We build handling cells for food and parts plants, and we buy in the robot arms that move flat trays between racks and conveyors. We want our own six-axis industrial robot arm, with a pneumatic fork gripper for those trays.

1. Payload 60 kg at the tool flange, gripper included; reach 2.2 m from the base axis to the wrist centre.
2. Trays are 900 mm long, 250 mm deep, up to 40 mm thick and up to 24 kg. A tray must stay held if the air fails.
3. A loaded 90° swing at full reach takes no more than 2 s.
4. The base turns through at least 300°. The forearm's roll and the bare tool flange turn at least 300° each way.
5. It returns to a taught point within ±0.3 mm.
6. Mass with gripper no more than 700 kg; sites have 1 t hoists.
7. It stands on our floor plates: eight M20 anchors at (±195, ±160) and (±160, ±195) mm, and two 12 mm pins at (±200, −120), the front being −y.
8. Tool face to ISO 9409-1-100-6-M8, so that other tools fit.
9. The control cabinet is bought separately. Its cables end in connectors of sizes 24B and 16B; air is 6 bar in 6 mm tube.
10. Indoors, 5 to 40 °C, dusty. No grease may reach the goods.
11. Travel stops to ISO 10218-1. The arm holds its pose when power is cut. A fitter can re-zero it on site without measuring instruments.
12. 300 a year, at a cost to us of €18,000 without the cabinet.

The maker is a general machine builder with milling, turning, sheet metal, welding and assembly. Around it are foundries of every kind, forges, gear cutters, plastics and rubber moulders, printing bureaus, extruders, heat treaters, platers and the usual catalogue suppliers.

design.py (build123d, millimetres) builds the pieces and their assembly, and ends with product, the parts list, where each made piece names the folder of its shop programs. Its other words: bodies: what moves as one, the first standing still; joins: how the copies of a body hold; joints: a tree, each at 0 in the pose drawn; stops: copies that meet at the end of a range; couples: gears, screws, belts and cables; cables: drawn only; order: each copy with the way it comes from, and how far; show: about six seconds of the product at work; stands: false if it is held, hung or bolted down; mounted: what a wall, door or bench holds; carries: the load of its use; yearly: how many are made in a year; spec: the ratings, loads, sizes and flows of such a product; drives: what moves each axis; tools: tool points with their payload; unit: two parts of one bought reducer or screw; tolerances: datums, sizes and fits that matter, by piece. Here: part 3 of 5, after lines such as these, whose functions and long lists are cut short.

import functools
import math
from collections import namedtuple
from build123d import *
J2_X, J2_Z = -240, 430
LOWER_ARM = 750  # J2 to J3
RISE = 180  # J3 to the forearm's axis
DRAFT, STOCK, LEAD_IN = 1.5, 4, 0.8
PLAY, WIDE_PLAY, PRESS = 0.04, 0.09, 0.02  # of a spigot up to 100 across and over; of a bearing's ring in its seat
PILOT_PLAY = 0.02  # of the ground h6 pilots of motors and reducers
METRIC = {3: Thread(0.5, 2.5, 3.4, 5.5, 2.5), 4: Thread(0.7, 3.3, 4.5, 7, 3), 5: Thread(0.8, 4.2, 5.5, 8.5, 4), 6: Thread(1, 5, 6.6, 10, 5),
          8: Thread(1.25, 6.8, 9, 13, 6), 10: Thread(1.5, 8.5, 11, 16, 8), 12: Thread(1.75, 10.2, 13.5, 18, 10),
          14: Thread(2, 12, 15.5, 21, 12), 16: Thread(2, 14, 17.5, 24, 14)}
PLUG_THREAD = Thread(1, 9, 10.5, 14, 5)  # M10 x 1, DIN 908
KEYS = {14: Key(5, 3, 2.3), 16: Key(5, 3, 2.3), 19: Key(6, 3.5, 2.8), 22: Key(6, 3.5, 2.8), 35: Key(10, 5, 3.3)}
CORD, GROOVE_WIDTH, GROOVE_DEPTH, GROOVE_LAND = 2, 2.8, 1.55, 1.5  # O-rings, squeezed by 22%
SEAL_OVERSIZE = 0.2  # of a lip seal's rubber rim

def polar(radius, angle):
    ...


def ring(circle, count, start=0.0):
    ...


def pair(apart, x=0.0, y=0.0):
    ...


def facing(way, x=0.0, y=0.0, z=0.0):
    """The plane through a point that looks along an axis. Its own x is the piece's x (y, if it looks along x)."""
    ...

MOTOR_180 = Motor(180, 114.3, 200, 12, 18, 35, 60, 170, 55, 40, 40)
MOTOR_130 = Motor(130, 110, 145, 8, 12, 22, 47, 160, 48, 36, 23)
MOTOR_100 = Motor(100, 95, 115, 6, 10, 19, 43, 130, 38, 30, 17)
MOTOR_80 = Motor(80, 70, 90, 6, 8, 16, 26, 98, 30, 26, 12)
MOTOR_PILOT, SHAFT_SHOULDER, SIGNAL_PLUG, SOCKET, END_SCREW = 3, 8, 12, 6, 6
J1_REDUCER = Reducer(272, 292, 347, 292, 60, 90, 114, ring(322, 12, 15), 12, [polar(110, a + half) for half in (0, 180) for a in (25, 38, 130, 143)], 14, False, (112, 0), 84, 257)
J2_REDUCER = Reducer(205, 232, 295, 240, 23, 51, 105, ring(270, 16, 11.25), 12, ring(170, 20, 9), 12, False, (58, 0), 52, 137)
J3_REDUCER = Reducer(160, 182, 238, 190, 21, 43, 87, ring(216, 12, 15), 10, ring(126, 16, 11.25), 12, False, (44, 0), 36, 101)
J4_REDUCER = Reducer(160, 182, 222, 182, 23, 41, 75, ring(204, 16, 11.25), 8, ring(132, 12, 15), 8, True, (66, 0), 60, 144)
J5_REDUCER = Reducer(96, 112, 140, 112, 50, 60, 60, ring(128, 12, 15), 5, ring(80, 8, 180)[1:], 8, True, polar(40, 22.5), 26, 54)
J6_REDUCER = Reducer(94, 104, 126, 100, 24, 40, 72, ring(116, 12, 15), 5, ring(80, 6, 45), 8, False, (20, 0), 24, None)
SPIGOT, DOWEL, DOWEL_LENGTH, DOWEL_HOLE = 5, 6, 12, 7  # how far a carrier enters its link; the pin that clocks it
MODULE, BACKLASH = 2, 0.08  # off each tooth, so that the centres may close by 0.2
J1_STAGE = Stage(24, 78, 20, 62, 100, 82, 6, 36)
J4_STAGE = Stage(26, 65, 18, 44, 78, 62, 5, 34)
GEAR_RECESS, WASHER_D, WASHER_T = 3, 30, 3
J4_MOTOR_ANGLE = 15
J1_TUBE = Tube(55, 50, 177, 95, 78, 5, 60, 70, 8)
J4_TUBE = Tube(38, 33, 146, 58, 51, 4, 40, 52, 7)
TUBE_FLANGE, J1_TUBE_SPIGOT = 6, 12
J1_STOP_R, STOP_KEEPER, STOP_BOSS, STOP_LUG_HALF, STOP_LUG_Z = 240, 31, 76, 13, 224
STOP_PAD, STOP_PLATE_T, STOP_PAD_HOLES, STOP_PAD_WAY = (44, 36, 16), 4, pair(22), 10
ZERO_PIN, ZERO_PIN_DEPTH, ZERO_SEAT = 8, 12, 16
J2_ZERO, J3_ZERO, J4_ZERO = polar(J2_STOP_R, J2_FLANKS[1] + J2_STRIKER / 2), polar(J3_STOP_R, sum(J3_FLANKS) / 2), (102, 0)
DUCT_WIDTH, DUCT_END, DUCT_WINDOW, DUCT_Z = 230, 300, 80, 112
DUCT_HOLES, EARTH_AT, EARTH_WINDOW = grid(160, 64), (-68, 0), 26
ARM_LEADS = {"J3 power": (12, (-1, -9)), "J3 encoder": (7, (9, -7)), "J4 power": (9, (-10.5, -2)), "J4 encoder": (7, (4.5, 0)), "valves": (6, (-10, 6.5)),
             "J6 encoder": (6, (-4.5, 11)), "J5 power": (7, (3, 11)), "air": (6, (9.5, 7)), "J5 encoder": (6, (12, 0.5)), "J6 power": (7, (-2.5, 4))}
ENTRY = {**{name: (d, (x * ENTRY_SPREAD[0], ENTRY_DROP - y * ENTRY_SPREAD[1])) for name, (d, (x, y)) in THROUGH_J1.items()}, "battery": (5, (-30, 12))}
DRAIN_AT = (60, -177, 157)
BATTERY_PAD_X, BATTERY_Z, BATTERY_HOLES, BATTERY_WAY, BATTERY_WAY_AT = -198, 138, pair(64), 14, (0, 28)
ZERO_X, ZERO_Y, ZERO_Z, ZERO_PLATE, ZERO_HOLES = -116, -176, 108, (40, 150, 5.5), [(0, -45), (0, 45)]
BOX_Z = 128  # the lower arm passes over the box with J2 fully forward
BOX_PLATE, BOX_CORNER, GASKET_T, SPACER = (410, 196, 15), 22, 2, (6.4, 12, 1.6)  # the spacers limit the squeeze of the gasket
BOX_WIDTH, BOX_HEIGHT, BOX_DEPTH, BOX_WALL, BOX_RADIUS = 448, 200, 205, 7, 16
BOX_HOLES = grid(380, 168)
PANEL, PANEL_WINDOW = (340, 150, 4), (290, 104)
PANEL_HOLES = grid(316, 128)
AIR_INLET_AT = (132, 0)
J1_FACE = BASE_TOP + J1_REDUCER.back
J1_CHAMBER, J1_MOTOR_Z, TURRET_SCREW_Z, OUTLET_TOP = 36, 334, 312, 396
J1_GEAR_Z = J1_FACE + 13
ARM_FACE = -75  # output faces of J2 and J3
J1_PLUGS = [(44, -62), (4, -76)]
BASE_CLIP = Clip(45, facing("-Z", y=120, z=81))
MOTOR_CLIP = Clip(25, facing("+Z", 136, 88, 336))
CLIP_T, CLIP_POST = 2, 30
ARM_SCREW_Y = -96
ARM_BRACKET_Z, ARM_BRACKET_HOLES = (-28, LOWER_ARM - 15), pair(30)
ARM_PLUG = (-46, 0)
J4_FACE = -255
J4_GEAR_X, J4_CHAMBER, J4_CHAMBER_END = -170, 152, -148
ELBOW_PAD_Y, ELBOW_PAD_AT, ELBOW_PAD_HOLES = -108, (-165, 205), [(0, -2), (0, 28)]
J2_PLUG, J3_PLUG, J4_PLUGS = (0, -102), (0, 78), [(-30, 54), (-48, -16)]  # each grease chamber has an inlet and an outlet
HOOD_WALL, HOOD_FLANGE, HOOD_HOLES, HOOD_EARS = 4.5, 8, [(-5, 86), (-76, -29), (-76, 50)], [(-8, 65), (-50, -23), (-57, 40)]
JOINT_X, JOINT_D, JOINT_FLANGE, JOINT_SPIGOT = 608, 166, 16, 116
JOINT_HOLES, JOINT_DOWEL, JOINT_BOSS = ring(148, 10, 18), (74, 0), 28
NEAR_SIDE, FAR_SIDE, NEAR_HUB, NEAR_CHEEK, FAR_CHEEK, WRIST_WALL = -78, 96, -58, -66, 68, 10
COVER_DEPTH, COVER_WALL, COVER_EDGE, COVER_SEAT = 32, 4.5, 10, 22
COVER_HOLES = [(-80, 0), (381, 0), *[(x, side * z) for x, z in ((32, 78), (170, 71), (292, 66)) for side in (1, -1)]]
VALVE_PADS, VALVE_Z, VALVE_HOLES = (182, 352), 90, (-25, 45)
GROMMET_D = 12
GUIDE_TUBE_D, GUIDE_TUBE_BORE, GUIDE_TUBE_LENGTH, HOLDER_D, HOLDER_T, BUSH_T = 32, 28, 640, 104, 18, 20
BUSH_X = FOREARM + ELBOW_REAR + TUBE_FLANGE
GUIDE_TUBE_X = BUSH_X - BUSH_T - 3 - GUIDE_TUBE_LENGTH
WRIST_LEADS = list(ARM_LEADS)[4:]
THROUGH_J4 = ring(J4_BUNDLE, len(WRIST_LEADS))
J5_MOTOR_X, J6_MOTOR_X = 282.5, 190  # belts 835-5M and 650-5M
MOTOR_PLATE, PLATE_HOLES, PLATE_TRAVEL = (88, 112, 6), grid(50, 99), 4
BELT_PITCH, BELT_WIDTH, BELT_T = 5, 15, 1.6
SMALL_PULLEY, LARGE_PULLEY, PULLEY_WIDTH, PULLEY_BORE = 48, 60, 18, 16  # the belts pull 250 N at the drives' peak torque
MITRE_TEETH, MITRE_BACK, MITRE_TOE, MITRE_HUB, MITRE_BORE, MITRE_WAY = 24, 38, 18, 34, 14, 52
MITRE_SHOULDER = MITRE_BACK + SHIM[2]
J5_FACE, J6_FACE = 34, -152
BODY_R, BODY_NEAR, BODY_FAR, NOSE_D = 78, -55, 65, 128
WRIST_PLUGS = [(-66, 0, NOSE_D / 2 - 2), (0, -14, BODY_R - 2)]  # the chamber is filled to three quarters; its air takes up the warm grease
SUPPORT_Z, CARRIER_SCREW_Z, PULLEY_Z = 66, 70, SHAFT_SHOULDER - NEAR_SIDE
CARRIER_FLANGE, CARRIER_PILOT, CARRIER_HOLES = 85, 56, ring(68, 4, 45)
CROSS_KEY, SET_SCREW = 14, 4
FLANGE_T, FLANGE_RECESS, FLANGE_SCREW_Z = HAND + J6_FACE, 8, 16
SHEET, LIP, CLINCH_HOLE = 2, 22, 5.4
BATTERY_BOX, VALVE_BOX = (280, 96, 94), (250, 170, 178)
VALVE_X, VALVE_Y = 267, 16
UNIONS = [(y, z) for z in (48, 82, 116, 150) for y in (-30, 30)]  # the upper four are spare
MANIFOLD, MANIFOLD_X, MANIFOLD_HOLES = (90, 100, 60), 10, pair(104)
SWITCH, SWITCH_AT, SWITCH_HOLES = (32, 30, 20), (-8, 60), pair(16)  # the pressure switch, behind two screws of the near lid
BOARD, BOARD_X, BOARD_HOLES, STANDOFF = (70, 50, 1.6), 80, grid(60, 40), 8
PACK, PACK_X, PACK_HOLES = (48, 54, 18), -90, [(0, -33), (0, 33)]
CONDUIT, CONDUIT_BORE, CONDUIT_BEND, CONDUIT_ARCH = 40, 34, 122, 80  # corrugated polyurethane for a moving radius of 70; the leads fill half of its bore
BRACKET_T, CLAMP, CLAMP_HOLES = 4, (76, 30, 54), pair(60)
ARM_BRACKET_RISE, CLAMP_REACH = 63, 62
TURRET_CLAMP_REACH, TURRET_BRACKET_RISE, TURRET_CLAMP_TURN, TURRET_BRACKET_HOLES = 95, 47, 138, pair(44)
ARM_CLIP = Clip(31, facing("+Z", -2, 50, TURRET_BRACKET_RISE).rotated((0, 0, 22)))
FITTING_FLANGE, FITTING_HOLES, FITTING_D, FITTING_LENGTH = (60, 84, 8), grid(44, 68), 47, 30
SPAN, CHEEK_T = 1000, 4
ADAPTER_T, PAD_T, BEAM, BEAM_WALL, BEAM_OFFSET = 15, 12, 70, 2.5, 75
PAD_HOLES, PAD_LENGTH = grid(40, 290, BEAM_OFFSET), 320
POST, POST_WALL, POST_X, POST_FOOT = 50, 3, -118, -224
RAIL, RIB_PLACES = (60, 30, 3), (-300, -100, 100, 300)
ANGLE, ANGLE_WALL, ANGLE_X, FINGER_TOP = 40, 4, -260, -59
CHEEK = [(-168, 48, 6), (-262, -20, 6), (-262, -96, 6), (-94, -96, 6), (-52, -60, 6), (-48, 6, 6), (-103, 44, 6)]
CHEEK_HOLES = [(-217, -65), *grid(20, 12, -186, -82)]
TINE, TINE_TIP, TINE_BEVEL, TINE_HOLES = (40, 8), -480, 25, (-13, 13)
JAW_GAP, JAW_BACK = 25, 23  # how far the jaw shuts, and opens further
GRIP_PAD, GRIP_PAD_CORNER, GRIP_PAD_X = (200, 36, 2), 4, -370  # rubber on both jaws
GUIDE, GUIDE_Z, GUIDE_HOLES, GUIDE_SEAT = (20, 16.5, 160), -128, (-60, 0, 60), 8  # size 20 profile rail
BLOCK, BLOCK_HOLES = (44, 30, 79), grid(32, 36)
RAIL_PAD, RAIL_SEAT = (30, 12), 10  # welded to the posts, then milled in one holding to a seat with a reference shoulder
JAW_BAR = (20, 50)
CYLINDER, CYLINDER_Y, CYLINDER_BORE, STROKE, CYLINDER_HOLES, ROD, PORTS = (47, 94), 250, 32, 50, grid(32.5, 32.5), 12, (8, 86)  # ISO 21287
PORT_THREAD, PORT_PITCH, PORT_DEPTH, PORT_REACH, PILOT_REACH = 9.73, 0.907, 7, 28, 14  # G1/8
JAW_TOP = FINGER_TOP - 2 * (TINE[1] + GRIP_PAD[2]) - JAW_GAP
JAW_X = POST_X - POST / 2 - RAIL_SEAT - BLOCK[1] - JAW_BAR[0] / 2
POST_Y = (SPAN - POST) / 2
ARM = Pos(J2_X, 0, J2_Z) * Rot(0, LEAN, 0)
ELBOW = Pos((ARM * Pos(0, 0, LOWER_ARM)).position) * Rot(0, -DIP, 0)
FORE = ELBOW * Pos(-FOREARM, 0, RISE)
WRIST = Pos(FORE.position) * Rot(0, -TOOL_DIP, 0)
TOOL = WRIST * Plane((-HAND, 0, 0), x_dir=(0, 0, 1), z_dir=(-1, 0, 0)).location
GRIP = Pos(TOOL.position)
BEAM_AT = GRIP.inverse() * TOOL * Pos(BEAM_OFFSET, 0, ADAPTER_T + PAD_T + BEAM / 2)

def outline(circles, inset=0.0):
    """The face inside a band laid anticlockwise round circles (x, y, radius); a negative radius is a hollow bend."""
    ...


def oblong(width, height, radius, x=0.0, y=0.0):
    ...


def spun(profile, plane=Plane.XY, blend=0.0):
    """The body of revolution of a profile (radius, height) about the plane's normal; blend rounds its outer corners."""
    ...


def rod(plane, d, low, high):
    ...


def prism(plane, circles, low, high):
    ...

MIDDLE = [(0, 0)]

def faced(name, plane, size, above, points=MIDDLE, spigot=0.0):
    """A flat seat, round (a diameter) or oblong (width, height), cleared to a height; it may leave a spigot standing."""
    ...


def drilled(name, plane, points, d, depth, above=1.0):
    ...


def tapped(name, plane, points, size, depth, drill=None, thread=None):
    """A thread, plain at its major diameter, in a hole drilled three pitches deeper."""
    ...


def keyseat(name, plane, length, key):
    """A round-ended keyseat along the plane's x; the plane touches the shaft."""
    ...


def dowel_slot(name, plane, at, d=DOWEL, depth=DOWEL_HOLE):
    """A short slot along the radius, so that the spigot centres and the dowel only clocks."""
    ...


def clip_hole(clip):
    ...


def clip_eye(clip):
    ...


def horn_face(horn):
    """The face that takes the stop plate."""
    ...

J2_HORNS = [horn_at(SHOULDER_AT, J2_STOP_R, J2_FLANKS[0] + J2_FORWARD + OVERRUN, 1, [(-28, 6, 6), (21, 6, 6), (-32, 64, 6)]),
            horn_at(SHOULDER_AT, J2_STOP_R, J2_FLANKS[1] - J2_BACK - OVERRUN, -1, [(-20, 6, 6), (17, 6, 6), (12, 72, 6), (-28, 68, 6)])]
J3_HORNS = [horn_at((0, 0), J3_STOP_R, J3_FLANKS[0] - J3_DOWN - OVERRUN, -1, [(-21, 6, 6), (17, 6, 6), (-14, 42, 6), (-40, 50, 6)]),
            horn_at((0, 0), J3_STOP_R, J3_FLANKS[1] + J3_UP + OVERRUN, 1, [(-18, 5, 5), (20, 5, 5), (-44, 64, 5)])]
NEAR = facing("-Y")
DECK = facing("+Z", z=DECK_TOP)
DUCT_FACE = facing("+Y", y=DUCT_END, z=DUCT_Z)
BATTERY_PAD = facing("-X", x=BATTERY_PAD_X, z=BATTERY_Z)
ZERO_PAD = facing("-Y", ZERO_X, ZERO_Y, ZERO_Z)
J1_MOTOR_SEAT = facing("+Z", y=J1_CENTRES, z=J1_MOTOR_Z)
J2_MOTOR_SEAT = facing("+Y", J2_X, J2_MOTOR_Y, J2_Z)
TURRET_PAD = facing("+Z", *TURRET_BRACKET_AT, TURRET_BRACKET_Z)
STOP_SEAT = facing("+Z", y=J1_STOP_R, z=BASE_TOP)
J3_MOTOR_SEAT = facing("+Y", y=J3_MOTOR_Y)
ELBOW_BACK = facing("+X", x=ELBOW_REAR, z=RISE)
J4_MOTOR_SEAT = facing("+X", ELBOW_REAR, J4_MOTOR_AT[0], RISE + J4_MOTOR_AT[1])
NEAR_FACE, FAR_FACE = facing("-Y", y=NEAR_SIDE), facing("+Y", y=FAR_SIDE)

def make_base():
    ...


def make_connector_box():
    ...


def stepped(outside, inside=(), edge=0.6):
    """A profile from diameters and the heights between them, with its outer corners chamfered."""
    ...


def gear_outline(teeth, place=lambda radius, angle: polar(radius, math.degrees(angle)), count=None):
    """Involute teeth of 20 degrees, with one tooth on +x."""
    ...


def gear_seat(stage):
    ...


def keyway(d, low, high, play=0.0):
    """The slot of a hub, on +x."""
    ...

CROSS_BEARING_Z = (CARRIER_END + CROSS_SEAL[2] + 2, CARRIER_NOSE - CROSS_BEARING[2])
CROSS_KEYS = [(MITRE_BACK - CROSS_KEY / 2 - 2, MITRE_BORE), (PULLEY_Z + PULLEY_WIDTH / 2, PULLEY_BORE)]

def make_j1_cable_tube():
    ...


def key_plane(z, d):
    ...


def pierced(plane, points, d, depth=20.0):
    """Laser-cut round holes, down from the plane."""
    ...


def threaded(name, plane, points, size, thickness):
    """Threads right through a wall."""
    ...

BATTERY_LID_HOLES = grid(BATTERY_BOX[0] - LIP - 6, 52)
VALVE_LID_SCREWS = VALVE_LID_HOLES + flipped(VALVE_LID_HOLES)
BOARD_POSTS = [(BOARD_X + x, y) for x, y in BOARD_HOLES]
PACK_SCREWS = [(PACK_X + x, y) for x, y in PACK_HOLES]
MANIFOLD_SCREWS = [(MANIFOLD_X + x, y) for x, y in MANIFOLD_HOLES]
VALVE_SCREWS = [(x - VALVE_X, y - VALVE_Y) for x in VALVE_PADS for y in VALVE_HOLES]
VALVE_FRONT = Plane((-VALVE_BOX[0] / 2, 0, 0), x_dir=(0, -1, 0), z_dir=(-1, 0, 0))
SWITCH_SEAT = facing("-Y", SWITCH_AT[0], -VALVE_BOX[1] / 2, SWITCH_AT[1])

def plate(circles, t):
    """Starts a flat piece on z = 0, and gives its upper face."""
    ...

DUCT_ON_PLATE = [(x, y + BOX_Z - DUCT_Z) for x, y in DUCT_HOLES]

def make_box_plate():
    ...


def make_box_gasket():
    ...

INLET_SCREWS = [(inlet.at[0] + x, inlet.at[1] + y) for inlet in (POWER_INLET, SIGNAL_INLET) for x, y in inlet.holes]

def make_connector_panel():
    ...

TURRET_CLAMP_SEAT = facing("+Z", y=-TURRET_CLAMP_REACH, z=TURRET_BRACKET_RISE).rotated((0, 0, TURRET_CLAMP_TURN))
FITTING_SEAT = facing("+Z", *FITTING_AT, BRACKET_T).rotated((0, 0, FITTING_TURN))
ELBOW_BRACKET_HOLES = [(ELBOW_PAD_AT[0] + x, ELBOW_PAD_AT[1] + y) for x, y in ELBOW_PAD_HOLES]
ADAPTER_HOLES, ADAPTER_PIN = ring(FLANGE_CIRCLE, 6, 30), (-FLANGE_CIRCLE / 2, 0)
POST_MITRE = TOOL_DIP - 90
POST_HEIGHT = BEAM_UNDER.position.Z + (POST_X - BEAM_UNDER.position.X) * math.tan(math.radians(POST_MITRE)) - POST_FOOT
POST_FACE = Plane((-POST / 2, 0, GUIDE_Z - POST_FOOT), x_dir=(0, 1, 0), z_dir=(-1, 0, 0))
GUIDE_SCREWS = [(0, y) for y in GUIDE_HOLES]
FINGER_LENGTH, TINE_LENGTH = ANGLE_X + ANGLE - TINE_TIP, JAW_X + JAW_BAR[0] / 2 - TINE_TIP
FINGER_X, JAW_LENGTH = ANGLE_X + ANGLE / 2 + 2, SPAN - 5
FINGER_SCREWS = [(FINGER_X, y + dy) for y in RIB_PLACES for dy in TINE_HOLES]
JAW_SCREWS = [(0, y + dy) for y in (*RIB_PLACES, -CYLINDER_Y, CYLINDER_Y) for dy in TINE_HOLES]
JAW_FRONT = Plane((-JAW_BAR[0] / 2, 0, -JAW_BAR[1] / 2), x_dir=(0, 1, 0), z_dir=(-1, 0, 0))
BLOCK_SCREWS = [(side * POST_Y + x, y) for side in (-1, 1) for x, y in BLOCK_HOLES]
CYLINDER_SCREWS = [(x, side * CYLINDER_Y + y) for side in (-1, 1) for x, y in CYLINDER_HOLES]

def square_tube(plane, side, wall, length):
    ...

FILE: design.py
def post(guided):
    with BuildPart() as piece:
        square_tube(Plane.XY, POST, POST_WALL, POST_HEIGHT + POST)
        split(bisect_by=Plane((0, 0, POST_HEIGHT), z_dir=Vector(0, 0, 1).rotate(Axis.Y, -POST_MITRE)), keep=Keep.BOTTOM)
        drilled("vents", POST_FACE, GUIDE_SCREWS if guided else MIDDLE, 6, POST_WALL + 1)
    return piece.part


def make_guide_post():
    return post(True)


def make_middle_post():
    return post(False)


def make_rail_pad():
    width, t = RAIL_PAD
    with BuildPart() as pad:
        Box(width, GUIDE[2], t, align=(Align.CENTER, Align.CENTER, Align.MIN))
        seat = facing("+Z", z=RAIL_SEAT)
        faced("rail seat", seat, (width + 2, GUIDE[2] + 26), t, [((GUIDE[0] - width) / 2 - 1, 0)])
        threaded("guide screws", seat, GUIDE_SCREWS, 5, RAIL_SEAT)
    return pad.part


def make_bottom_rail():
    width, height, wall = RAIL
    with BuildPart() as rail:
        with BuildSketch(Plane.YZ):
            Rectangle(width, height, align=(Align.CENTER, Align.MIN))
            with Locations((0, wall)):
                Rectangle(width - 2 * wall, height, align=(Align.CENTER, Align.MIN), mode=Mode.SUBTRACT)
        extrude(amount=SPAN / 2, both=True)
        drilled("cylinder screws", facing("-Z"), [(y, x) for x, y in CYLINDER_SCREWS], METRIC[6].clear, wall + 1)
    return rail.part


def make_finger_bar():
    with BuildPart() as bar:
        with BuildSketch(Plane.XZ):
            Polygon((0, 0), (ANGLE, 0), (ANGLE, ANGLE_WALL), (ANGLE_WALL, ANGLE_WALL), (ANGLE_WALL, ANGLE), (0, ANGLE), align=None)
        extrude(amount=SPAN / 2, both=True)
        drilled("finger screws", facing("+Z", x=-ANGLE_X, z=ANGLE_WALL), FINGER_SCREWS, METRIC[6].clear, ANGLE_WALL + 1)
    return bar.part


def make_cheek():
    with BuildPart() as piece:
        pierced(plate(CHEEK, CHEEK_T), CHEEK_HOLES, METRIC[5].clear)
    return piece.part


def make_rail_cap():
    with BuildPart() as piece:
        plate(oblong(*RAIL[:2], 2, y=-RAIL[1] / 2), CHEEK_T)
    return piece.part


def make_rib():
    # The rib runs on under the beam and is welded to two of its faces, which keeps the beam's section square
    half, seam = BEAM / 2, BEAM / 2 - 4
    high, corner, back = ((BEAM_AT * Pos(x, 0, z)).position for x, z in ((half, -seam), (half, half), (-seam, half)))
    x, z = ANGLE_X + ANGLE_WALL, FINGER_TOP + ANGLE_WALL
    with BuildPart() as piece:
        with BuildSketch() as side:
            Polygon((high.X, high.Z), (CHEEK[0][0], CHEEK[0][1] + 6), (x, FINGER_TOP + ANGLE), (x, z), (back.X, z), (back.X, back.Z), (corner.X, corner.Z), align=None)
            fillet(side.vertices().sort_by_distance((corner.X, corner.Z, 0))[0], BEAM_WALL)
        extrude(amount=CHEEK_T)
    return piece.part


def flat_bar(length):
    """Starts a flat bar that runs from x = 0 to its bevelled tip, and gives its upper face."""
    lean = TINE[1] / 2 * math.tan(math.radians(TINE_BEVEL))
    with BuildSketch(Plane.XZ) as side:
        Polygon((0, 0), (0, TINE[1]), (-length + lean, TINE[1]), (-length - lean, 0), align=None)
    extrude(side.sketch, TINE[0] / 2, both=True)
    return facing("+Z", z=TINE[1])


def make_finger():
    with BuildPart() as finger:
        threaded("screws", flat_bar(FINGER_LENGTH), [(FINGER_X - ANGLE_X - ANGLE, y) for y in TINE_HOLES], 6, TINE[1])
    return finger.part


def make_tine():
    with BuildPart() as tine:
        drilled("screw holes", flat_bar(TINE_LENGTH), [(-JAW_BAR[0] / 2, y) for y in TINE_HOLES], METRIC[6].clear, TINE[1] + 1)
    return tine.part


def make_grip_pad():
    with BuildPart() as pad:
        plate(oblong(*GRIP_PAD[:2], GRIP_PAD_CORNER), GRIP_PAD[2])
    return pad.part


def make_push_plate():
    reach = POST_X - JAW_X
    with BuildPart() as piece:
        top = plate([(reach, 0, 15), (-7, TINE[0] / 2, 5), (-7, -TINE[0] / 2, 5)], TINE[1])
        pierced(top, [(0, y) for y in TINE_HOLES], METRIC[6].clear)
        pierced(top, [(reach, 0)], METRIC[8].clear)
    return piece.part


def make_jaw_bar():
    with BuildPart() as bar:
        Box(JAW_BAR[0], JAW_LENGTH, JAW_BAR[1], align=(Align.CENTER, Align.CENTER, Align.MAX))
        tapped("tine screws", facing("+Z"), JAW_SCREWS, 6, 14)
        drilled("carriage screws", JAW_FRONT, BLOCK_SCREWS, METRIC[5].clear, JAW_BAR[0] + 1)
    return bar.part

# ======== Bought pieces, by their outer and mounting sizes: teeth, cranks, balls and windings inside them are left out
def holes(points, d, low, high):
    add([rod(Plane((*p, 0)), d, low, high) for p in points], mode=Mode.SUBTRACT)


def hexagon(flats, low, high, mode=Mode.ADD):
    with BuildSketch(Plane.XY.offset(low)) as section:
        RegularPolygon(flats / 2, 6, major_radius=False)
    extrude(section.sketch, high - low, mode=mode)


@functools.cache
def make_cap_screw(size, length):
    head, tip = METRIC[size].head / 2, min(0.12 * size, 0.6)
    with BuildPart() as screw:
        add(spun([(0, -length), (size / 2 - tip, -length), (size / 2, tip - length), (size / 2, 0), (head, 0), (head, 0.9 * size), (head - 0.09 * size, size), (0, size)]))
        hexagon(METRIC[size].key, 0.45 * size, size, Mode.SUBTRACT)
    return screw.part


def make_set_screw():
    with BuildPart() as screw:
        add(spun([(0, -5), (1.5, -5), (SET_SCREW / 2, -4.5), (SET_SCREW / 2, 0), (0, 0)]))
        hexagon(2, -2, 0, Mode.SUBTRACT)
    return screw.part


def make_grease_plug():
    with BuildPart() as plug:
        add(spun(stepped((-8, 10, 0, PLUG_THREAD.head, 3), edge=0.4)))
        hexagon(PLUG_THREAD.key, -2, 3, Mode.SUBTRACT)
    return plug.part


def make_washer(bore, outside, t):
    with BuildPart() as washer:
        add(spun(stepped((0, outside, t), (0, bore, t), edge=0)))
    return washer.part


def make_clinch_nut():
    with BuildPart() as nut:
        add(spun(stepped((-0.9, CLINCH_HOLE, 0, 7.9, 2), (-0.9, 4, 2), edge=0)))
    return nut.part


EARTH_BARREL = (0, -9, 14)


def make_earth_terminal():
    x, y, height = EARTH_BARREL
    with BuildPart() as terminal:
        add([prism(Plane.XY, [(0, 0, 6), (x, y, 3)], 0, 1), rod(Plane((x, y, 0)), 5, 0, height)])
        holes(MIDDLE, 6.4, 0, 1)
    return terminal.part


def make_cable_clip(clip):
    eye, (reach, _) = facing("-Y", *clip_eye(clip)), clip_hole(clip)
    with BuildPart() as band:
        add([rod(eye, clip.d + 2 * CLIP_T, -7.5, 7.5), prism(Plane.XY, oblong(10 - reach, 14, 2, reach / 2 - 2), 0, CLIP_T)])
        add(rod(eye, clip.d, -8, 8), mode=Mode.SUBTRACT)
        holes([clip_hole(clip)], METRIC[6].clear, 0, CLIP_T)
    return band.part


def make_dowel(d, length):
    with BuildPart() as pin:
        add(spun(stepped((0, d, length), edge=d / 10)))
    return pin.part


def make_key():
    key = KEYS[PULLEY_BORE]
    with BuildPart() as piece:
        with BuildSketch():
            SlotOverall(CROSS_KEY, key.width)
        extrude(amount=key.width)
    return piece.part


def round_pilot(pilot):
    """Bore of the O-ring that lies in a face, round a pilot."""
    return round(pilot + 2 * GROOVE_LAND)


def make_o_ring(bore):
    with BuildPart() as seal:
        Torus(bore / 2 + CORD / 2, CORD / 2)
    return seal.part


def groove(pilot, z, way):
    """An O-ring's groove round a pilot, in the face at z; way: into the metal."""
    r = round_pilot(pilot) / 2
    add(spun([(r, z), (r + GROOVE_WIDTH, z), (r + GROOVE_WIDTH, z + way * GROOVE_DEPTH), (r, z + way * GROOVE_DEPTH)]), mode=Mode.SUBTRACT)


def make_lip_seal(shaft, outside, width):
    r, rim = shaft / 2, (outside + SEAL_OVERSIZE) / 2
    with BuildPart() as seal:
        add(spun([(r + 1, 0), (rim, 0), (rim, width), (rim - 2, width), (rim - 2, 2), (r + 3, 2), (r + 2.5, width - 1), (r + 0.8, width - 1), (r - 0.3, width - 2.5)]))
    return seal.part


def ball_row(bore, outside, width, ball):
    return Solid.make_torus((bore + outside) / 4, ball / 2, Plane.XY.offset(width / 2))


def make_inner_ring(bore, outside, width, ball=0.0):
    with BuildPart() as piece:
        add(spun(stepped((0, bore + 0.32 * (outside - bore), width), (0, bore, width), edge=0.4)))
        if ball:
            add(ball_row(bore, outside, width, ball + 0.1), mode=Mode.SUBTRACT)
    return piece.part


def make_outer_ring(bore, outside, width, ball=0.0):
    inner, shield = (bore + 0.32 * (outside - bore)) / 2 + 0.05, (outside - 0.3 * (outside - bore)) / 2
    with BuildPart() as piece:
        add(spun([(inner, 0.3), (shield, 0.3), (shield, 0), (outside / 2 - 0.4, 0), (outside / 2, 0.4), (outside / 2, width - 0.4), (outside / 2 - 0.4, width), (shield, width), (shield, width - 0.3), (inner, width - 0.3)]))
        if ball:
            add(ball_row(bore, outside, width, ball))
    return piece.part


def shaft_key(d, low, high):
    """The key that a bought shaft comes with, on +x."""
    key = KEYS[d]
    add(prism(key_plane((low + high) / 2, d), [(*end, key.width / 2 - 0.01) for end in pair(high - low - key.width)], -key.shaft, key.width - key.shaft if d < 30 else 3))


def motor_body(motor, low, high):
    """A length of a servo's square body, with its corners relieved for the screws."""
    add(prism(Plane.XY, oblong(motor.frame - 2, motor.frame - 2, 4), low, high))
    relief = METRIC[motor.screw].head / 2 + 2.5
    add([prism(Plane.XY, [(x, y, relief), (1.5 * x, 1.5 * y, 3 * relief)], low, high) for x, y in ring(motor.circle, 4, 45)], mode=Mode.SUBTRACT)


def cap_d(motor):
    return round(0.55 * motor.frame)


def sockets(motor):
    """Where the power and the signal socket stand, with z out of each."""
    cap = -motor.stator - motor.brake - motor.encoder / 2
    power = facing("-Y", y=-cap_d(motor) / 2, z=cap) if motor is MOTOR_80 else facing("+Y", y=motor.frame / 2 - 1, z=-motor.stator - motor.brake / 2)
    return power, facing("+Y", y=cap_d(motor) / 2, z=cap)


@functools.cache
def make_stator(motor):
    with BuildPart() as stator:
        motor_body(motor, -motor.stator, -motor.flange)
        for side in (0, 90, 180, 270):  # cooling flutes
            add([Rot(0, 0, side) * prism(Plane.XY, oblong(6, 0.045 * motor.frame, 1, motor.frame / 2, k * motor.frame / 9), 14 - motor.stator, -motor.flange - 14) for k in range(-2, 3)], mode=Mode.SUBTRACT)
        add(prism(Plane.XY, oblong(motor.frame, motor.frame, 0.07 * motor.frame), -motor.flange, 0))
        add(spun(stepped((-1, motor.pilot - PILOT_PLAY, MOTOR_PILOT), edge=0.5)))
        holes(ring(motor.circle, 4, 45), METRIC[motor.screw].clear, -motor.flange, 0)
        holes(MIDDLE, motor.shaft + 4.1, -motor.stator, MOTOR_PILOT)
        holes(MIDDLE, 0.55 * motor.frame + 1.4, 15.9 - motor.stator, -motor.flange - 15.9)
        if motor.frame > 100:
            groove(motor.pilot, 0, -1)
    return stator.part


@functools.cache
def make_rotor(motor):
    tail, end = -motor.stator - motor.brake - motor.encoder / 2, -motor.flange - 16
    with BuildPart() as rotor:
        add(spun(stepped((tail, 10, -motor.stator - motor.brake + 8, motor.shaft + 4, 16 - motor.stator, 0.55 * motor.frame, end, motor.shaft + 4, SHAFT_SHOULDER, motor.shaft - PLAY / 2, motor.reach), edge=0.5)))
        shaft_key(motor.shaft, SHAFT_SHOULDER + 2, motor.reach - 2)
        if motor in (MOTOR_130, MOTOR_100):
            holes(MIDDLE, END_SCREW, motor.reach - 16, motor.reach)
    return rotor.part


@functools.cache
def make_brake(motor):
    with BuildPart() as brake:
        motor_body(motor, -motor.stator - motor.brake, -motor.stator)
        holes(MIDDLE, motor.shaft + 4.4, -motor.stator - motor.brake, -motor.stator)
        if motor is not MOTOR_80:
            add(rod(sockets(motor)[0], motor.plug, -1, SOCKET + 1))
    return brake.part


@functools.cache
def make_encoder(motor):
    top = -motor.stator - motor.brake
    with BuildPart() as encoder:
        add(rod(Plane.XY, cap_d(motor), top - motor.encoder, top))
        fillet(encoder.edges().sort_by(Axis.Z)[0], 4)
        add([rod(plane, SIGNAL_PLUG, -2, SOCKET + 1) for plane in sockets(motor)[motor is not MOTOR_80:]])
        holes(MIDDLE, 10.4, top - motor.encoder / 2 - 2, top)
    return encoder.part


def plug_outlet(d):
    return (d + 6, 0, SOCKET + d / 2 + 1)


@functools.cache
def make_plug(d):
    """A keyed, angled motor plug with a coupling nut; its lead leaves along x."""
    reach, _, height = plug_outlet(d)
    with BuildPart() as plug:
        add(spun(stepped((1, d + 5, SOCKET + 3, d + 2, SOCKET + d + 3))))
        add(rod(facing("+X", z=height), d - 2, 0, reach))
        holes(MIDDLE, d, 0, SOCKET + 1.2)
    return plug.part


def core_d(reducer):
    return reducer.hub if reducer.through else reducer.hub - 20


def carrier_steps(reducer, play=0.0):
    return (-reducer.length - play, core_d(reducer) + 2 * play, -21 - play, reducer.hub + 6 + 2 * play, -12 + play, reducer.hub - PILOT_PLAY + 2 * play, play)


def make_reducer_case(reducer):
    r = reducer
    tail = (-r.length, r.pilot - PILOT_PLAY) if r.length > r.back else ()
    with BuildPart() as case:
        add(spun(stepped((*tail, -r.back, r.flange, -r.front, r.nose - PILOT_PLAY, -SPIGOT - 2), edge=LEAD_IN)))
        add(spun(stepped(carrier_steps(r, 0.05), edge=0)), mode=Mode.SUBTRACT)
        holes(r.case_holes, METRIC[r.case_screw].clear, -r.back, -r.front)
        if r is J4_REDUCER:
            holes([J4_ZERO], ZERO_PIN + 1, -r.back, -r.front)
        groove(r.pilot, *((-r.back, 1) if tail else (-r.front, -1)))
    return case.part


def hub_thread(reducer):
    return 2 * reducer.hub_screw + 1


def make_reducer_carrier(reducer):
    r = reducer
    with BuildPart() as carrier:
        add(spun(stepped(carrier_steps(r), edge=0.5)))
        holes(MIDDLE, r.sleeve + 0.1, -r.length, 0 if r.seal else -10)
        if r.seal:
            groove(r.seal, 0, -1)
        holes(MIDDLE, r.sleeve + 6.1, -40.05, -29.95)
        holes(r.hub_holes, *((METRIC[r.hub_screw].clear, -r.length) if r.through else (r.hub_screw, -hub_thread(r))), 0)
        if r.through:
            dowel_slot("dowel slot", Plane.XY, r.dowel)
        else:
            holes([r.dowel], DOWEL, -DOWEL_HOLE, 0)
        if r in (J2_REDUCER, J3_REDUCER):
            holes([ARM_PLUG], 8, -r.length, 0)
    return carrier.part


def sleeve_steps(reducer):
    return (reducer.sleeve, -40, reducer.sleeve + 6, -30, reducer.sleeve)


def make_sun_shaft(reducer, motor, motor_y):
    """The input gear of J2 or J3, which the motor's keyed shaft enters."""
    end = ARM_FACE - motor_y + SHAFT_SHOULDER + 2
    with BuildPart() as sun:
        add(spun(stepped((end, *sleeve_steps(reducer), -20))))
        holes(MIDDLE, motor.shaft, end, end + motor.reach - 6)
        add(keyway(motor.shaft, end, end + motor.reach - 6), mode=Mode.SUBTRACT)
    return sun.part


J1_SLEEVE_END, J4_SLEEVE_END = J1_GEAR_Z + GEAR_RECESS - J1_FACE, J4_FACE - J4_GEAR_X - GEAR_RECESS


def make_j1_sleeve():
    with BuildPart() as sleeve:
        add(spun(stepped((4 - J1_REDUCER.length, *sleeve_steps(J1_REDUCER), 1, J1_STAGE.recess - PILOT_PLAY, J1_SLEEVE_END), (4 - J1_REDUCER.length, J1_STAGE.bore, J1_SLEEVE_END))))
        holes(ring(J1_STAGE.circle, 6), J1_STAGE.screw, J1_SLEEVE_END - 13, J1_SLEEVE_END)
    return sleeve.part


def make_j4_sleeve():
    with BuildPart() as sleeve:
        add(spun(stepped((J4_SLEEVE_END, J4_STAGE.recess - PILOT_PLAY, -J4_REDUCER.length - 1, *sleeve_steps(J4_REDUCER), -4), (J4_SLEEVE_END, J4_STAGE.bore, -4))))
        holes(ring(J4_STAGE.circle, 6), J4_STAGE.screw, J4_SLEEVE_END, J4_SLEEVE_END + 10)
    return sleeve.part


def input_key(shoulder, d):
    return key_plane(shoulder - 2 - CROSS_KEY / 2, d)


J5_INPUT, J6_INPUT = (J5_FACE - FAR_SIDE - SHAFT_SHOULDER, PULLEY_BORE), (J6_FACE + MITRE_SHOULDER, MITRE_BORE)  # shoulder, diameter


def make_input_shaft(reducer, shoulder, d, length):
    """The input of J5 or J6, with its keyseat."""
    with BuildPart() as shaft:
        add(spun(stepped((shoulder - length, d - PLAY / 2, shoulder, *sleeve_steps(reducer), -14))))
        keyseat("keyseat", input_key(shoulder, d), CROSS_KEY, KEYS[d])
    return shaft.part


def pulley_r(teeth):
    return teeth * BELT_PITCH / math.pi / 2 - 0.57


def set_screw_at(bore, z):
    return key_plane(z, bore + 2 * (KEYS[bore].width - KEYS[bore].shaft + 5)).location


def hub(bore, outside, low, high, screw_z):
    """Finished bore, keyway and the thread of a set screw over the key."""
    holes(MIDDLE, bore, low, high)
    add([keyway(bore, low, high), rod(facing("+X", z=screw_z), SET_SCREW, bore / 2, outside / 2 + 1)], mode=Mode.SUBTRACT)


def make_pulley(teeth):
    r = pulley_r(teeth)
    with BuildPart() as pulley:
        with BuildSketch():
            Circle(r)
            with PolarLocations(r - 0.5, teeth):
                Circle(1.6, mode=Mode.SUBTRACT)
        extrude(amount=PULLEY_WIDTH)
        add([rod(Plane.XY, 2 * r + 6, z, z + 1) for z in (0, PULLEY_WIDTH - 1)])
        hub(PULLEY_BORE, 2 * r, 0, PULLEY_WIDTH, PULLEY_WIDTH / 2)
    return pulley.part


def make_belt(centres):
    wheels = [(0, 0, pulley_r(LARGE_PULLEY)), (centres, 0, pulley_r(SMALL_PULLEY))]
    with BuildPart() as belt:
        extrude(outline(wheels, -BELT_T), BELT_WIDTH, dir=(0, 0, 1))
        extrude(outline(wheels), BELT_WIDTH, dir=(0, 0, 1), mode=Mode.SUBTRACT)
    return belt.part


MITRE_SCREW_Z = MITRE_BACK - 5


def make_mitre_gear(turn):
    """A straight mitre gear with its apex at the origin; turn: of its teeth against its keyway."""
    pitch, root2 = MODULE * MITRE_TEETH / 2, math.sqrt(2)
    cone = pitch * root2
    place = lambda radius, angle: polar(pitch * math.tan(math.pi / 4 - math.atan((cone - radius) / cone)), math.degrees(angle * root2) + turn)
    teeth = gear_outline(MITRE_TEETH * root2, place, MITRE_TEETH)
    heel = lambda h, f=1.0: (f * (pitch + h / root2), f * (pitch - h / root2))
    with BuildPart() as gear:
        loft([Pos(0, 0, f * pitch) * scale(teeth, f, about=(0, 0, 0), mode=Mode.PRIVATE) for f in (0.6, 1.15)], ruled=True)
        add(spun([(0, MITRE_TOE), (heel(-3, 0.7)[0], MITRE_TOE), heel(MODULE, 0.7), heel(MODULE), heel(-4), (0, heel(-4)[1])]), mode=Mode.INTERSECT)
        add(rod(Plane.XY, MITRE_HUB, pitch + 1, MITRE_BACK))
        hub(MITRE_BORE, MITRE_HUB, 0, MITRE_BACK, MITRE_SCREW_Z)
    return gear.part


FITTING_MOUTH = Pos(0, 0, FITTING_FLANGE[2] + FITTING_LENGTH)


def make_conduit_fitting():
    with BuildPart() as fitting:
        add(prism(Plane.XY, oblong(*FITTING_FLANGE[:2], 6), 0, FITTING_FLANGE[2]))
        holes(FITTING_HOLES, METRIC[4].clear, 0, FITTING_FLANGE[2])
        holes(MIDDLE, CONDUIT_BORE, 0, FITTING_FLANGE[2])
        add(FITTING_MOUTH * spun(stepped((-FITTING_LENGTH, FITTING_D, -20, FITTING_D + 4, 0), (-FITTING_LENGTH, CONDUIT_BORE, -20, CONDUIT + 0.4, 0), edge=0)))
    return fitting.part


def make_conduit_clamp():
    width, length, height = CLAMP
    with BuildPart() as clamp:
        with BuildSketch(Plane.XZ):
            with Locations((0, height / 2)):
                RectangleRounded(width, height, 3)
                Circle(CONDUIT / 2 + 0.2, mode=Mode.SUBTRACT)
        extrude(amount=length / 2, both=True)
        holes(CLAMP_HOLES, METRIC[4].clear, 0, height)
    return clamp.part


def make_inlet(size):
    """A bulkhead housing with its insert and locking lever."""
    length, width = size.cutout
    with BuildPart() as inlet:
        add([prism(Plane.XY, oblong(length + 31, width + 8, 4), 0, 4), prism(Plane.XY, oblong(length + 8, width + 4, 4), 4, 29), prism(Plane.XY, oblong(length - 2, width - 2, 3), -18, 0)])
        add(prism(Plane.XY, oblong(length, width - 2, 3), 14, 29), mode=Mode.SUBTRACT)
        add([rod(Plane((x, y, 0)), 2.5, 14, 25) for x in range(-35, 36, 10) for y in (-7, 7)])
        add([prism(facing("+X", x=side * (length / 2 + 5)), [(0, 18, 5), (26, 36, 4)], -1.5, 1.5) for side in (-1, 1)])
        add(rod(facing("+X", y=26, z=36), 7, -length / 2 - 5, length / 2 + 5))
        holes(size.holes, METRIC[4].clear, 0, 4)
    return inlet.part


def make_union():
    with BuildPart() as union:
        add(spun(stepped((-16, 12, 4, 14, 13, 12, 16))))
        hexagon(17, 0, 5)
        holes(MIDDLE, 6.2, -16, 16)
    return union.part


def make_lock_nut():
    with BuildPart() as nut:
        hexagon(18, 0, 6)
        holes(MIDDLE, 12, 0, 6)
    return nut.part


def make_grommet():
    with BuildPart() as grommet:
        add(spun(stepped((-7, GROMMET_D + 0.4, 0, GROMMET_D + 4, 3), (-7, 6.2, 3))))
    return grommet.part


def make_cable_entry():
    with BuildPart() as entry:
        add(spun(stepped((-24, DUCT_WINDOW + 0.6, 0, DUCT_WINDOW + 7, 3), edge=1)))
        for d, at in ENTRY.values():
            holes([at], d, -24, 3)
    return entry.part


def slit_insert(d, t, ways):
    """A slit rubber insert that grips what passes through it; each way is a place and a diameter."""
    with BuildPart() as insert:
        add(spun(stepped((-t, d + 0.4, 0), edge=1)))
        for at, bore in ways:
            holes([at], bore, -t, 0)
    return insert.part


def make_cable_bush(d):
    return slit_insert(d, BUSH_T, [(at, ARM_LEADS[name][0]) for at, name in zip(THROUGH_J4, WRIST_LEADS)])


def make_cable_holder():
    return slit_insert(HOLDER_D, HOLDER_T, [((0, 0), GUIDE_TUBE_D - 0.4)])


def make_standoff():
    with BuildPart() as post_:
        add(rod(Plane.XY, 4.2, 0, STANDOFF))
        holes(MIDDLE, 3, 0, STANDOFF)
    return post_.part


def make_battery_pack():
    length, width, height = PACK
    with BuildPart() as pack:
        add([prism(Plane.XY, oblong(length, width, 4), 0, height), prism(Plane.XY, oblong(12, width + 22, 4), 0, 3)])
        holes(PACK_HOLES, METRIC[4].clear, 0, 3)
    return pack.part


def make_manifold():
    length, width, height = MANIFOLD
    with BuildPart() as block:
        add([prism(Plane.XY, oblong(length, width, 3), 0, 26), prism(Plane.XY, oblong(length + 26, 16, 4), 0, 4)])
        add([prism(Plane.XY, oblong(length, 26, 3, y=y), 26, height) for y in (-30, 30)])
        holes(MANIFOLD_HOLES, METRIC[4].clear, 0, 4)
    return block.part


def make_pressure_switch():
    with BuildPart() as switch:
        add(prism(Plane.XY, oblong(*SWITCH[:2], 3), -SWITCH[2], 0))
        holes(SWITCH_HOLES, 4, -8, 0)
    return switch.part


END_CAP, PISTON_T = 16, 14
LOWER_PORT, UPPER_PORT = (facing("+X", x=CYLINDER[0] / 2, z=z) for z in PORTS)


def port_body(branch):
    """A push-in fitting with a branch for the pilot tube, up (1) or down (-1)."""
    return [rod(Plane.XY, 14, 0, PORT_REACH), rod(Plane((0, 0, PILOT_REACH), z_dir=(0, branch, 0)), 9, 0, PILOT_REACH)]


def make_check_valve():
    with BuildPart() as valve:
        add([*port_body(1), rod(Plane.XY, PORT_THREAD, 1 - PORT_DEPTH, 0)])
    return valve.part


def make_cylinder():
    side, height = CYLINDER
    with BuildPart() as barrel:
        add(prism(Plane.XY, oblong(side, side, 5), 0, height))
        add([UPPER_PORT.location * body for body in port_body(-1)])
        add(rod(LOWER_PORT, PORT_THREAD, -PORT_DEPTH, 0), mode=Mode.SUBTRACT)
        holes(MIDDLE, CYLINDER_BORE, END_CAP, END_CAP + PISTON_T + STROKE)
        holes(MIDDLE, ROD + 0.1, END_CAP, height)
        holes(CYLINDER_HOLES, 6, 0, 16)
    return barrel.part


def make_piston():
    top = JAW_TOP - POST_FOOT
    with BuildPart() as piston:
        add(spun(stepped((END_CAP + JAW_BACK, CYLINDER_BORE - 0.1, END_CAP + JAW_BACK + PISTON_T, ROD, top))))
        holes(MIDDLE, 8, top - 16, top)
    return piston.part


def guide_section(play):
    width, height, _ = GUIDE
    half = [(width / 2 + play, 0), (width / 2 + play, 5 + play), (width / 2 - 2 + play, 7 + play), (width / 2 - 2 + play, 9 - play), (width / 2 + play, 11 - play), (width / 2 + play, height + play)]
    return Face(Wire.make_polygon([(x, 0, z) for x, z in half + [(-x, z) for x, z in half[::-1]]]))


def make_guide_rail():
    with BuildPart() as rail:
        extrude(guide_section(0), GUIDE[2] / 2, both=True)
        holes(GUIDE_SCREWS, 6, 0, GUIDE[1])
        holes(GUIDE_SCREWS, 9.5, GUIDE_SEAT, GUIDE[1])
    return rail.part


def make_guide_carriage():
    width, height, length = BLOCK
    with BuildPart() as carriage:
        add(prism(Plane.XY, oblong(width, length, 2), 4, height))
        extrude(guide_section(0.03), length, both=True, mode=Mode.SUBTRACT)
        holes(BLOCK_HOLES, 5, height - 7, height)
    return carriage.part


# ======== Where the pieces stand
TURN_OVER = Rot(180, 0, 0)


def on(frame, plane, z=0.0, x=0.0, y=0.0):
    return frame * plane.location * Pos(x, y, z)


def spread(place, points, z=0.0):
    return [place * Pos(x, y, z) for x, y in points]


GROUND = Pos()
# Reducers, by their output faces; motors, by their flanges
R1, R2, R3 = Pos(0, 0, J1_FACE), on(GROUND, facing("-Y", J2_X, ARM_FACE, J2_Z)), on(ELBOW, facing("-Y", y=ARM_FACE))
R4, R5, R6 = on(ELBOW, facing("-X", x=J4_FACE, z=RISE)), on(FORE, facing("-Y", y=J5_FACE)), on(WRIST, facing("-X", x=J6_FACE))
# Their carriers turn with the next link, but J3's stays with the lower arm
C1, C2, C3 = R1, on(ARM, facing("-Y", y=ARM_FACE)), on(ARM, facing("-Y", y=ARM_FACE, z=LOWER_ARM))
C4, C5, C6 = R4, on(WRIST, facing("-Y", y=J5_FACE)), R6
M1, M2 = (on(GROUND, seat) * TURN_OVER * Rot(0, 0, -90) for seat in (J1_MOTOR_SEAT, J2_MOTOR_SEAT))
M3 = on(ELBOW, J3_MOTOR_SEAT) * TURN_OVER * Rot(0, 0, 180)
M4 = on(ELBOW, J4_MOTOR_SEAT) * TURN_OVER * Rot(0, 0, -90)
M5, M6 = on(FORE, FAR_FACE, x=J5_MOTOR_X), on(FORE, NEAR_FACE, x=J6_MOTOR_X)
Drive = namedtuple("Drive", "motor place body outlet")  # outlet: how the plugs are turned on their sockets
DRIVES = {"J1": Drive(MOTOR_130, M1, "turret", 0), "J2": Drive(MOTOR_180, M2, "turret", 0), "J3": Drive(MOTOR_130, M3, "elbow", 180),
          "J4": Drive(MOTOR_100, M4, "elbow", 180), "J5": Drive(MOTOR_80, M5, "forearm", 0), "J6": Drive(MOTOR_80, M6, "forearm", 0)}
PLUGS = {axis: [d.place * socket.location * Rot(0, 0, d.outlet) for socket in sockets(d.motor)] for axis, d in DRIVES.items()}
# Gears stand with a tooth in a gap
G1, P1 = Pos(0, 0, J1_GEAR_Z), M1
G4_TURN = J4_MOTOR_ANGLE
G4 = on(ELBOW, facing("+X", x=J4_GEAR_X, z=RISE)) * Rot(0, 0, G4_TURN)
P4 = on(ELBOW, J4_MOTOR_SEAT) * Rot(0, 0, J4_MOTOR_ANGLE + 180 / J4_STAGE.pinion) * TURN_OVER
CROSS = on(WRIST, NEAR)
J6_MITRE = on(WRIST, facing("-X"))
J5_PULLEY = on(FORE, FAR_FACE, SHAFT_SHOULDER)
KEY_SEATS = [on(frame, plane, -KEYS[MITRE_BORE].shaft) for frame, plane in (*((CROSS, key_plane(z, d)) for z, d in CROSS_KEYS), (R5, input_key(*J5_INPUT)), (R6, input_key(*J6_INPUT)))]
CROSS_BEARINGS, SUPPORT = [CROSS * Pos(0, 0, z) for z in CROSS_BEARING_Z], CROSS * Pos(0, 0, SUPPORT_Z)
STOP, KEEPER = STOP_SEAT.location, on(GROUND, STOP_SEAT, y=STOP_KEEPER)
PADS = [on(frame, horn_face(horn)) for frame, horns in ((GROUND, J2_HORNS), (ELBOW, J3_HORNS)) for horn in horns]
EARTH = on(GROUND, DUCT_FACE, 0, *EARTH_AT)
CLIPS = [(on(frame, clip.seat), clip) for frame, clip in ((GROUND, BASE_CLIP), (GROUND, MOTOR_CLIP), (TURRET_PAD.location, ARM_CLIP))]
BOX_BACK = on(GROUND, facing("+Y", y=DUCT_END, z=BOX_Z))
BOX = BOX_BACK * Pos(0, 0, BOX_PLATE[2] + SPACER[2])
PANEL_FACE = BOX * Pos(0, 0, BOX_DEPTH + PANEL[2])
BATTERY, VALVES = BATTERY_PAD.location, FORE * Pos(VALVE_X, VALVE_Y, VALVE_Z)
HOOD = on(ELBOW, ELBOW_BACK)
COVERS = [on(FORE, NEAR_FACE), on(FORE, FAR_FACE)]
ARM_BRACKETS = [on(ARM, facing("-Y", y=ARM_SCREW_Y, z=z)) * Rot(0, 0, turn) for z, turn in zip(ARM_BRACKET_Z, (0, 180))]
CLAMPS = [*(place * Pos(0, CLAMP_REACH, ARM_BRACKET_RISE) for place in ARM_BRACKETS), on(TURRET_PAD.location, TURRET_CLAMP_SEAT)]
ELBOW_PLATE = on(ELBOW, facing("-Y", y=ELBOW_PAD_Y))
FITTING = on(ELBOW_PLATE, FITTING_SEAT)
BUSH, HOLDER, GUIDE_TUBE = (on(FORE, facing("+X", x=x)) for x in (BUSH_X, JOINT_X - SPIGOT + HOLDER_T, GUIDE_TUBE_X))
SWITCH_PLACE = on(VALVES, SWITCH_SEAT, -SHEET)
UNION_PLACES = [*spread(on(VALVES, VALVE_FRONT), UNIONS), PANEL_FACE * Pos(*AIR_INLET_AT)]
GREASE = [*spread(Pos(0, 0, J1_MOTOR_Z - 2), J1_PLUGS), on(GROUND, J2_MOTOR_SEAT, 0, *J2_PLUG), *(on(ARM, facing("-Y", y=ARM_SCREW_Y, z=z), 0, *ARM_PLUG) for z in (0, LOWER_ARM)),
          on(ELBOW, J3_MOTOR_SEAT, 0, *J3_PLUG), *spread(HOOD, J4_PLUGS), *(WRIST * Pos(*at) for at in WRIST_PLUGS), facing("-Y", *DRAIN_AT).location]
CLINCH_NUTS = [place * TURN_OVER for box, points, z in ((BATTERY, BATTERY_LID_HOLES, BATTERY_BOX[2] - 2 * SHEET), (BATTERY, PACK_SCREWS, 0),
                                                        (VALVES, VALVE_LID_SCREWS, VALVE_BOX[2] - 2 * SHEET), (VALVES, MANIFOLD_SCREWS, 0)) for place in spread(box, points, z)]
TUBE_SEATS = [DECK.location, HOOD, CROSS * Pos(0, 0, -BODY_NEAR)]
CARRIERS = list(zip((C1, C2, C3, C4, C5, C6), (J1_REDUCER, J2_REDUCER, J3_REDUCER, J4_REDUCER, J5_REDUCER, J6_REDUCER)))
JOINT = on(FORE, facing("+X", x=JOINT_X))
DOWELS = [*(place * Pos(*reducer.dowel, -DOWEL_LENGTH / 2) for place, reducer in CARRIERS), JOINT * Pos(*JOINT_DOWEL, -DOWEL_LENGTH / 2)]
POSTS = [GRIP * Pos(POST_X, side * POST_Y, POST_FOOT) for side in (-1, 1)]
RAIL_PADS = [on(place, POST_FACE) for place in POSTS]
GUIDES = [place * Pos(0, 0, RAIL_SEAT) for place in RAIL_PADS]
JAW, RAIL_AT = GRIP * Pos(JAW_X, 0, JAW_TOP), GRIP * Pos(POST_X, 0, POST_FOOT)
CYLINDERS = [RAIL_AT * Pos(0, side * CYLINDER_Y) for side in (-1, 1)]
CHECK_VALVES = [on(place, LOWER_PORT) for place in CYLINDERS]
GRIP_PADS = [GRIP * Pos(GRIP_PAD_X, y, z) for z in (FINGER_TOP - TINE[1] - GRIP_PAD[2], JAW_TOP + TINE[1]) for y in RIB_PLACES]

def case_screws(place, reducer, length):
    return (reducer.case_screw, length, spread(place, reducer.case_holes, -reducer.front))


def motor_screws(axis, length):
    motor, place = DRIVES[axis][:2]
    return (motor.screw, length, spread(place * TURN_OVER, ring(motor.circle, 4, 45), motor.flange))


# Cap screws ISO 4762, class 12.9: size, length, and where each head bears
SCREWS = {
    "J1 tube screw": (J1_TUBE.screw, 16, spread(DECK.location, ring(J1_TUBE.circle, 4, 45), TUBE_FLANGE)),
    "J1 case screw": case_screws(R1, J1_REDUCER, 50),
    "J1 gear screw": (J1_STAGE.screw, 20, spread(G1, ring(J1_STAGE.circle, 6), gear_seat(J1_STAGE))),
    # The carrier's face and these heads are bedded in liquid sealant
    "J1 carrier screw": (J1_REDUCER.hub_screw, 60, spread(C1, J1_REDUCER.hub_holes, TURRET_SCREW_Z - J1_FACE)),
    "J1 motor screw": motor_screws("J1", 25),
    "J2 case screw": case_screws(R2, J2_REDUCER, 50),
    "J2 carrier screw": (12, 40, spread(C2, J2_REDUCER.hub_holes, ARM_FACE - ARM_SCREW_Y)),
    "J2 motor screw": motor_screws("J2", 35),
    "J3 case screw": case_screws(R3, J3_REDUCER, 40),
    "J3 carrier screw": (J3_REDUCER.hub_screw, 40, spread(C3, J3_REDUCER.hub_holes, ARM_FACE - ARM_SCREW_Y)),
    "J3 motor screw": motor_screws("J3", 25),
    "J4 case screw": case_screws(R4, J4_REDUCER, 35),
    "J4 carrier screw": (8, 90, spread(C4 * TURN_OVER, J4_REDUCER.hub_holes, J4_REDUCER.length)),
    "J4 gear screw": (J4_STAGE.screw, 16, spread(G4, ring(J4_STAGE.circle, 6), gear_seat(J4_STAGE))),
    "J4 tube screw": (J4_TUBE.screw, 16, spread(HOOD, ring(J4_TUBE.circle, 4, 45), TUBE_FLANGE)),
    "J4 motor screw": motor_screws("J4", 20),
    "Pinion screw, thread lock": (END_SCREW, 16, [place * Pos(0, 0, motor.reach + 1 + WASHER_T) for place, motor in ((P1, MOTOR_130), (P4, MOTOR_100))]),
    "Keeper screw, thread lock": (END_SCREW, 16, [KEEPER * Pos(0, 0, WASHER_T)]),
    "Stop plate screw, thread lock": (5, 12, [p for place in PADS for p in spread(place, STOP_PAD_HOLES, STOP_PLATE_T)]),
    "Hood screw": (5, 16, spread(HOOD, HOOD_HOLES, HOOD_FLANGE)),
    "Forearm screw": (8, 30, spread(JOINT, JOINT_HOLES, JOINT_FLANGE)),
    "J5 case screw": (5, 20, spread(R5 * TURN_OVER, J5_REDUCER.case_holes, J5_REDUCER.back)),
    "J5 carrier screw": (8, 75, spread(C5 * TURN_OVER, J5_REDUCER.hub_holes, J5_REDUCER.length)),
    "Shaft carrier screw": (5, 25, spread(CROSS, CARRIER_HOLES, CARRIER_SCREW_Z)),
    "J6 case screw": case_screws(R6, J6_REDUCER, 25),
    "Flange screw": (8, 30, spread(C6, J6_REDUCER.hub_holes, FLANGE_SCREW_Z)),
    "J5 motor screw": motor_screws("J5", 14),
    "J6 motor screw": motor_screws("J6", 14),
    "J5 plate screw": (5, 16, spread(M5, PLATE_HOLES, MOTOR_PLATE[2])),
    "J6 plate screw": (5, 16, spread(M6, PLATE_HOLES, MOTOR_PLATE[2])),
    "Near cover screw": (5, 30, spread(COVERS[0], COVER_HOLES, COVER_SEAT)),
    "Far cover screw": (5, 30, spread(COVERS[1], COVER_HOLES, COVER_SEAT)),
    "Box plate screw": (10, 30, spread(BOX_BACK, DUCT_ON_PLATE, BOX_PLATE[2])),
    "Connector box screw": (6, 30, spread(BOX_BACK * TURN_OVER, BOX_HOLES)),
    "Earth screw, thread lock": (6, 10, [EARTH * Pos(0, 0, 1)]),
    "Clip screw, thread lock": (6, 12, [place * Pos(*clip_hole(clip), CLIP_T) for place, clip in CLIPS]),
    "Panel screw": (5, 12, spread(PANEL_FACE, PANEL_HOLES)),
    "Inlet screw": (4, 8, spread(PANEL_FACE, INLET_SCREWS, 4)),
    "Zeroing plate screw": (6, 16, spread(ZERO_PAD.location, ZERO_HOLES, ZERO_PLATE[2])),
    "Battery box screw": (6, 12, spread(BATTERY, BATTERY_HOLES, SHEET)),
    "Board screw": (3, 6, spread(BATTERY, BOARD_POSTS, STANDOFF + BOARD[2])),
    "Pack screw": (4, 8, spread(BATTERY, PACK_SCREWS, SHEET + 3)),
    "Battery lid screw": (4, 8, spread(BATTERY, BATTERY_LID_HOLES, BATTERY_BOX[2])),
    "Turret bracket screw, thread lock": (6, 12, spread(TURRET_PAD.location, TURRET_BRACKET_HOLES, BRACKET_T)),
    "Arm bracket screw, thread lock": (6, 12, [p for place in ARM_BRACKETS for p in spread(place, ARM_BRACKET_HOLES, BRACKET_T)]),
    "Clamp screw": (4, 60, [p for place in CLAMPS for p in spread(place, CLAMP_HOLES, CLAMP[2])]),
    "Elbow bracket screw, thread lock": (6, 16, spread(ELBOW_PLATE, ELBOW_BRACKET_HOLES, BRACKET_T)),
    "Fitting screw": (4, 12, spread(FITTING, FITTING_HOLES, FITTING_FLANGE[2])),
    "Valve box screw": (6, 12, spread(VALVES, VALVE_SCREWS, SHEET)),
    "Manifold screw": (4, 8, spread(VALVES, MANIFOLD_SCREWS, SHEET + 4)),
    "Valve lid screw": (4, 8, spread(VALVES, VALVE_LID_SCREWS, VALVE_BOX[2])),
    "Switch screw": (4, 8, spread(SWITCH_PLACE, SWITCH_HOLES, SHEET)),
    "Adapter screw": (8, 20, spread(TOOL, ADAPTER_HOLES, ADAPTER_T - 8.5)),
    "Frame screw": (10, 25, spread(TOOL * TURN_OVER, PAD_HOLES)),
    "Guide screw": (5, 16, [p for place in GUIDES for p in spread(place, GUIDE_SCREWS, GUIDE_SEAT)]),
    "Cylinder screw, thread lock": (6, 16, spread(RAIL_AT * TURN_OVER, CYLINDER_SCREWS, RAIL[2])),
    "Finger screw, thread lock": (6, 12, spread(GRIP, FINGER_SCREWS, FINGER_TOP + ANGLE_WALL)),
    "Carriage screw": (5, 25, spread(on(JAW, JAW_FRONT), BLOCK_SCREWS)),
    "Tine screw": (6, 20, spread(JAW, JAW_SCREWS, TINE[1])),
    "Rod screw": (8, 20, [place * Pos(0, 0, JAW_TOP - POST_FOOT + TINE[1]) for place in CYLINDERS]),
}


def screws(name):
    size, length, places = SCREWS[name]
    return [place * make_cap_screw(size, length) for place in places]


def copies(places, piece):
    return [place * piece for place in places]


def case_ring(place, reducer):
    return place * Pos(0, 0, GROOVE_DEPTH - CORD / 2 - reducer.back if reducer.length > reducer.back else CORD / 2 - GROOVE_DEPTH - reducer.front) * make_o_ring(round_pilot(reducer.pilot))


FACE_RING, SPIGOT_RING = Pos(0, 0, CORD / 2 - GROOVE_DEPTH), Pos(0, 0, -CORD / 2 - 0.4)
PULLEY_SEAT = Pos(0, 0, SHAFT_SHOULDER)
BELT_SEAT = Pos(0, 0, SHAFT_SHOULDER + (PULLEY_WIDTH - BELT_WIDTH) / 2)
PULLEYS = [M5 * PULLEY_SEAT, M6 * PULLEY_SEAT, J5_PULLEY, CROSS * Pos(0, 0, PULLEY_Z)]
SET_SCREWS = [*(place * set_screw_at(PULLEY_BORE, PULLEY_WIDTH / 2) for place in PULLEYS), *(place * set_screw_at(MITRE_BORE, MITRE_SCREW_Z) for place in (CROSS, J6_MITRE))]

if __name__ == "__main__":
    assembly = Compound(children=[
        GROUND * make_base(),  # Base-1
        DECK.location * make_j1_cable_tube(),  # J1 cable tube-1
        BOX_BACK * make_box_plate(),  # Box plate-1
        BOX_BACK * Pos(0, 0, BOX_PLATE[2] + (SPACER[2] - GASKET_T) / 2) * make_box_gasket(),  # Box gasket-1
        *copies(spread(BOX_BACK, BOX_HOLES, BOX_PLATE[2]), make_washer(*SPACER)),  # Gasket spacer
        on(GROUND, DUCT_FACE, BOX_PLATE[2]) * make_cable_entry(),  # Cable entry-1
        EARTH * make_earth_terminal(),  # Earth terminal-1
        BOX * make_connector_box(),  # Connector box-1
        BOX * Pos(0, 0, BOX_DEPTH) * make_connector_panel(),  # Connector panel-1
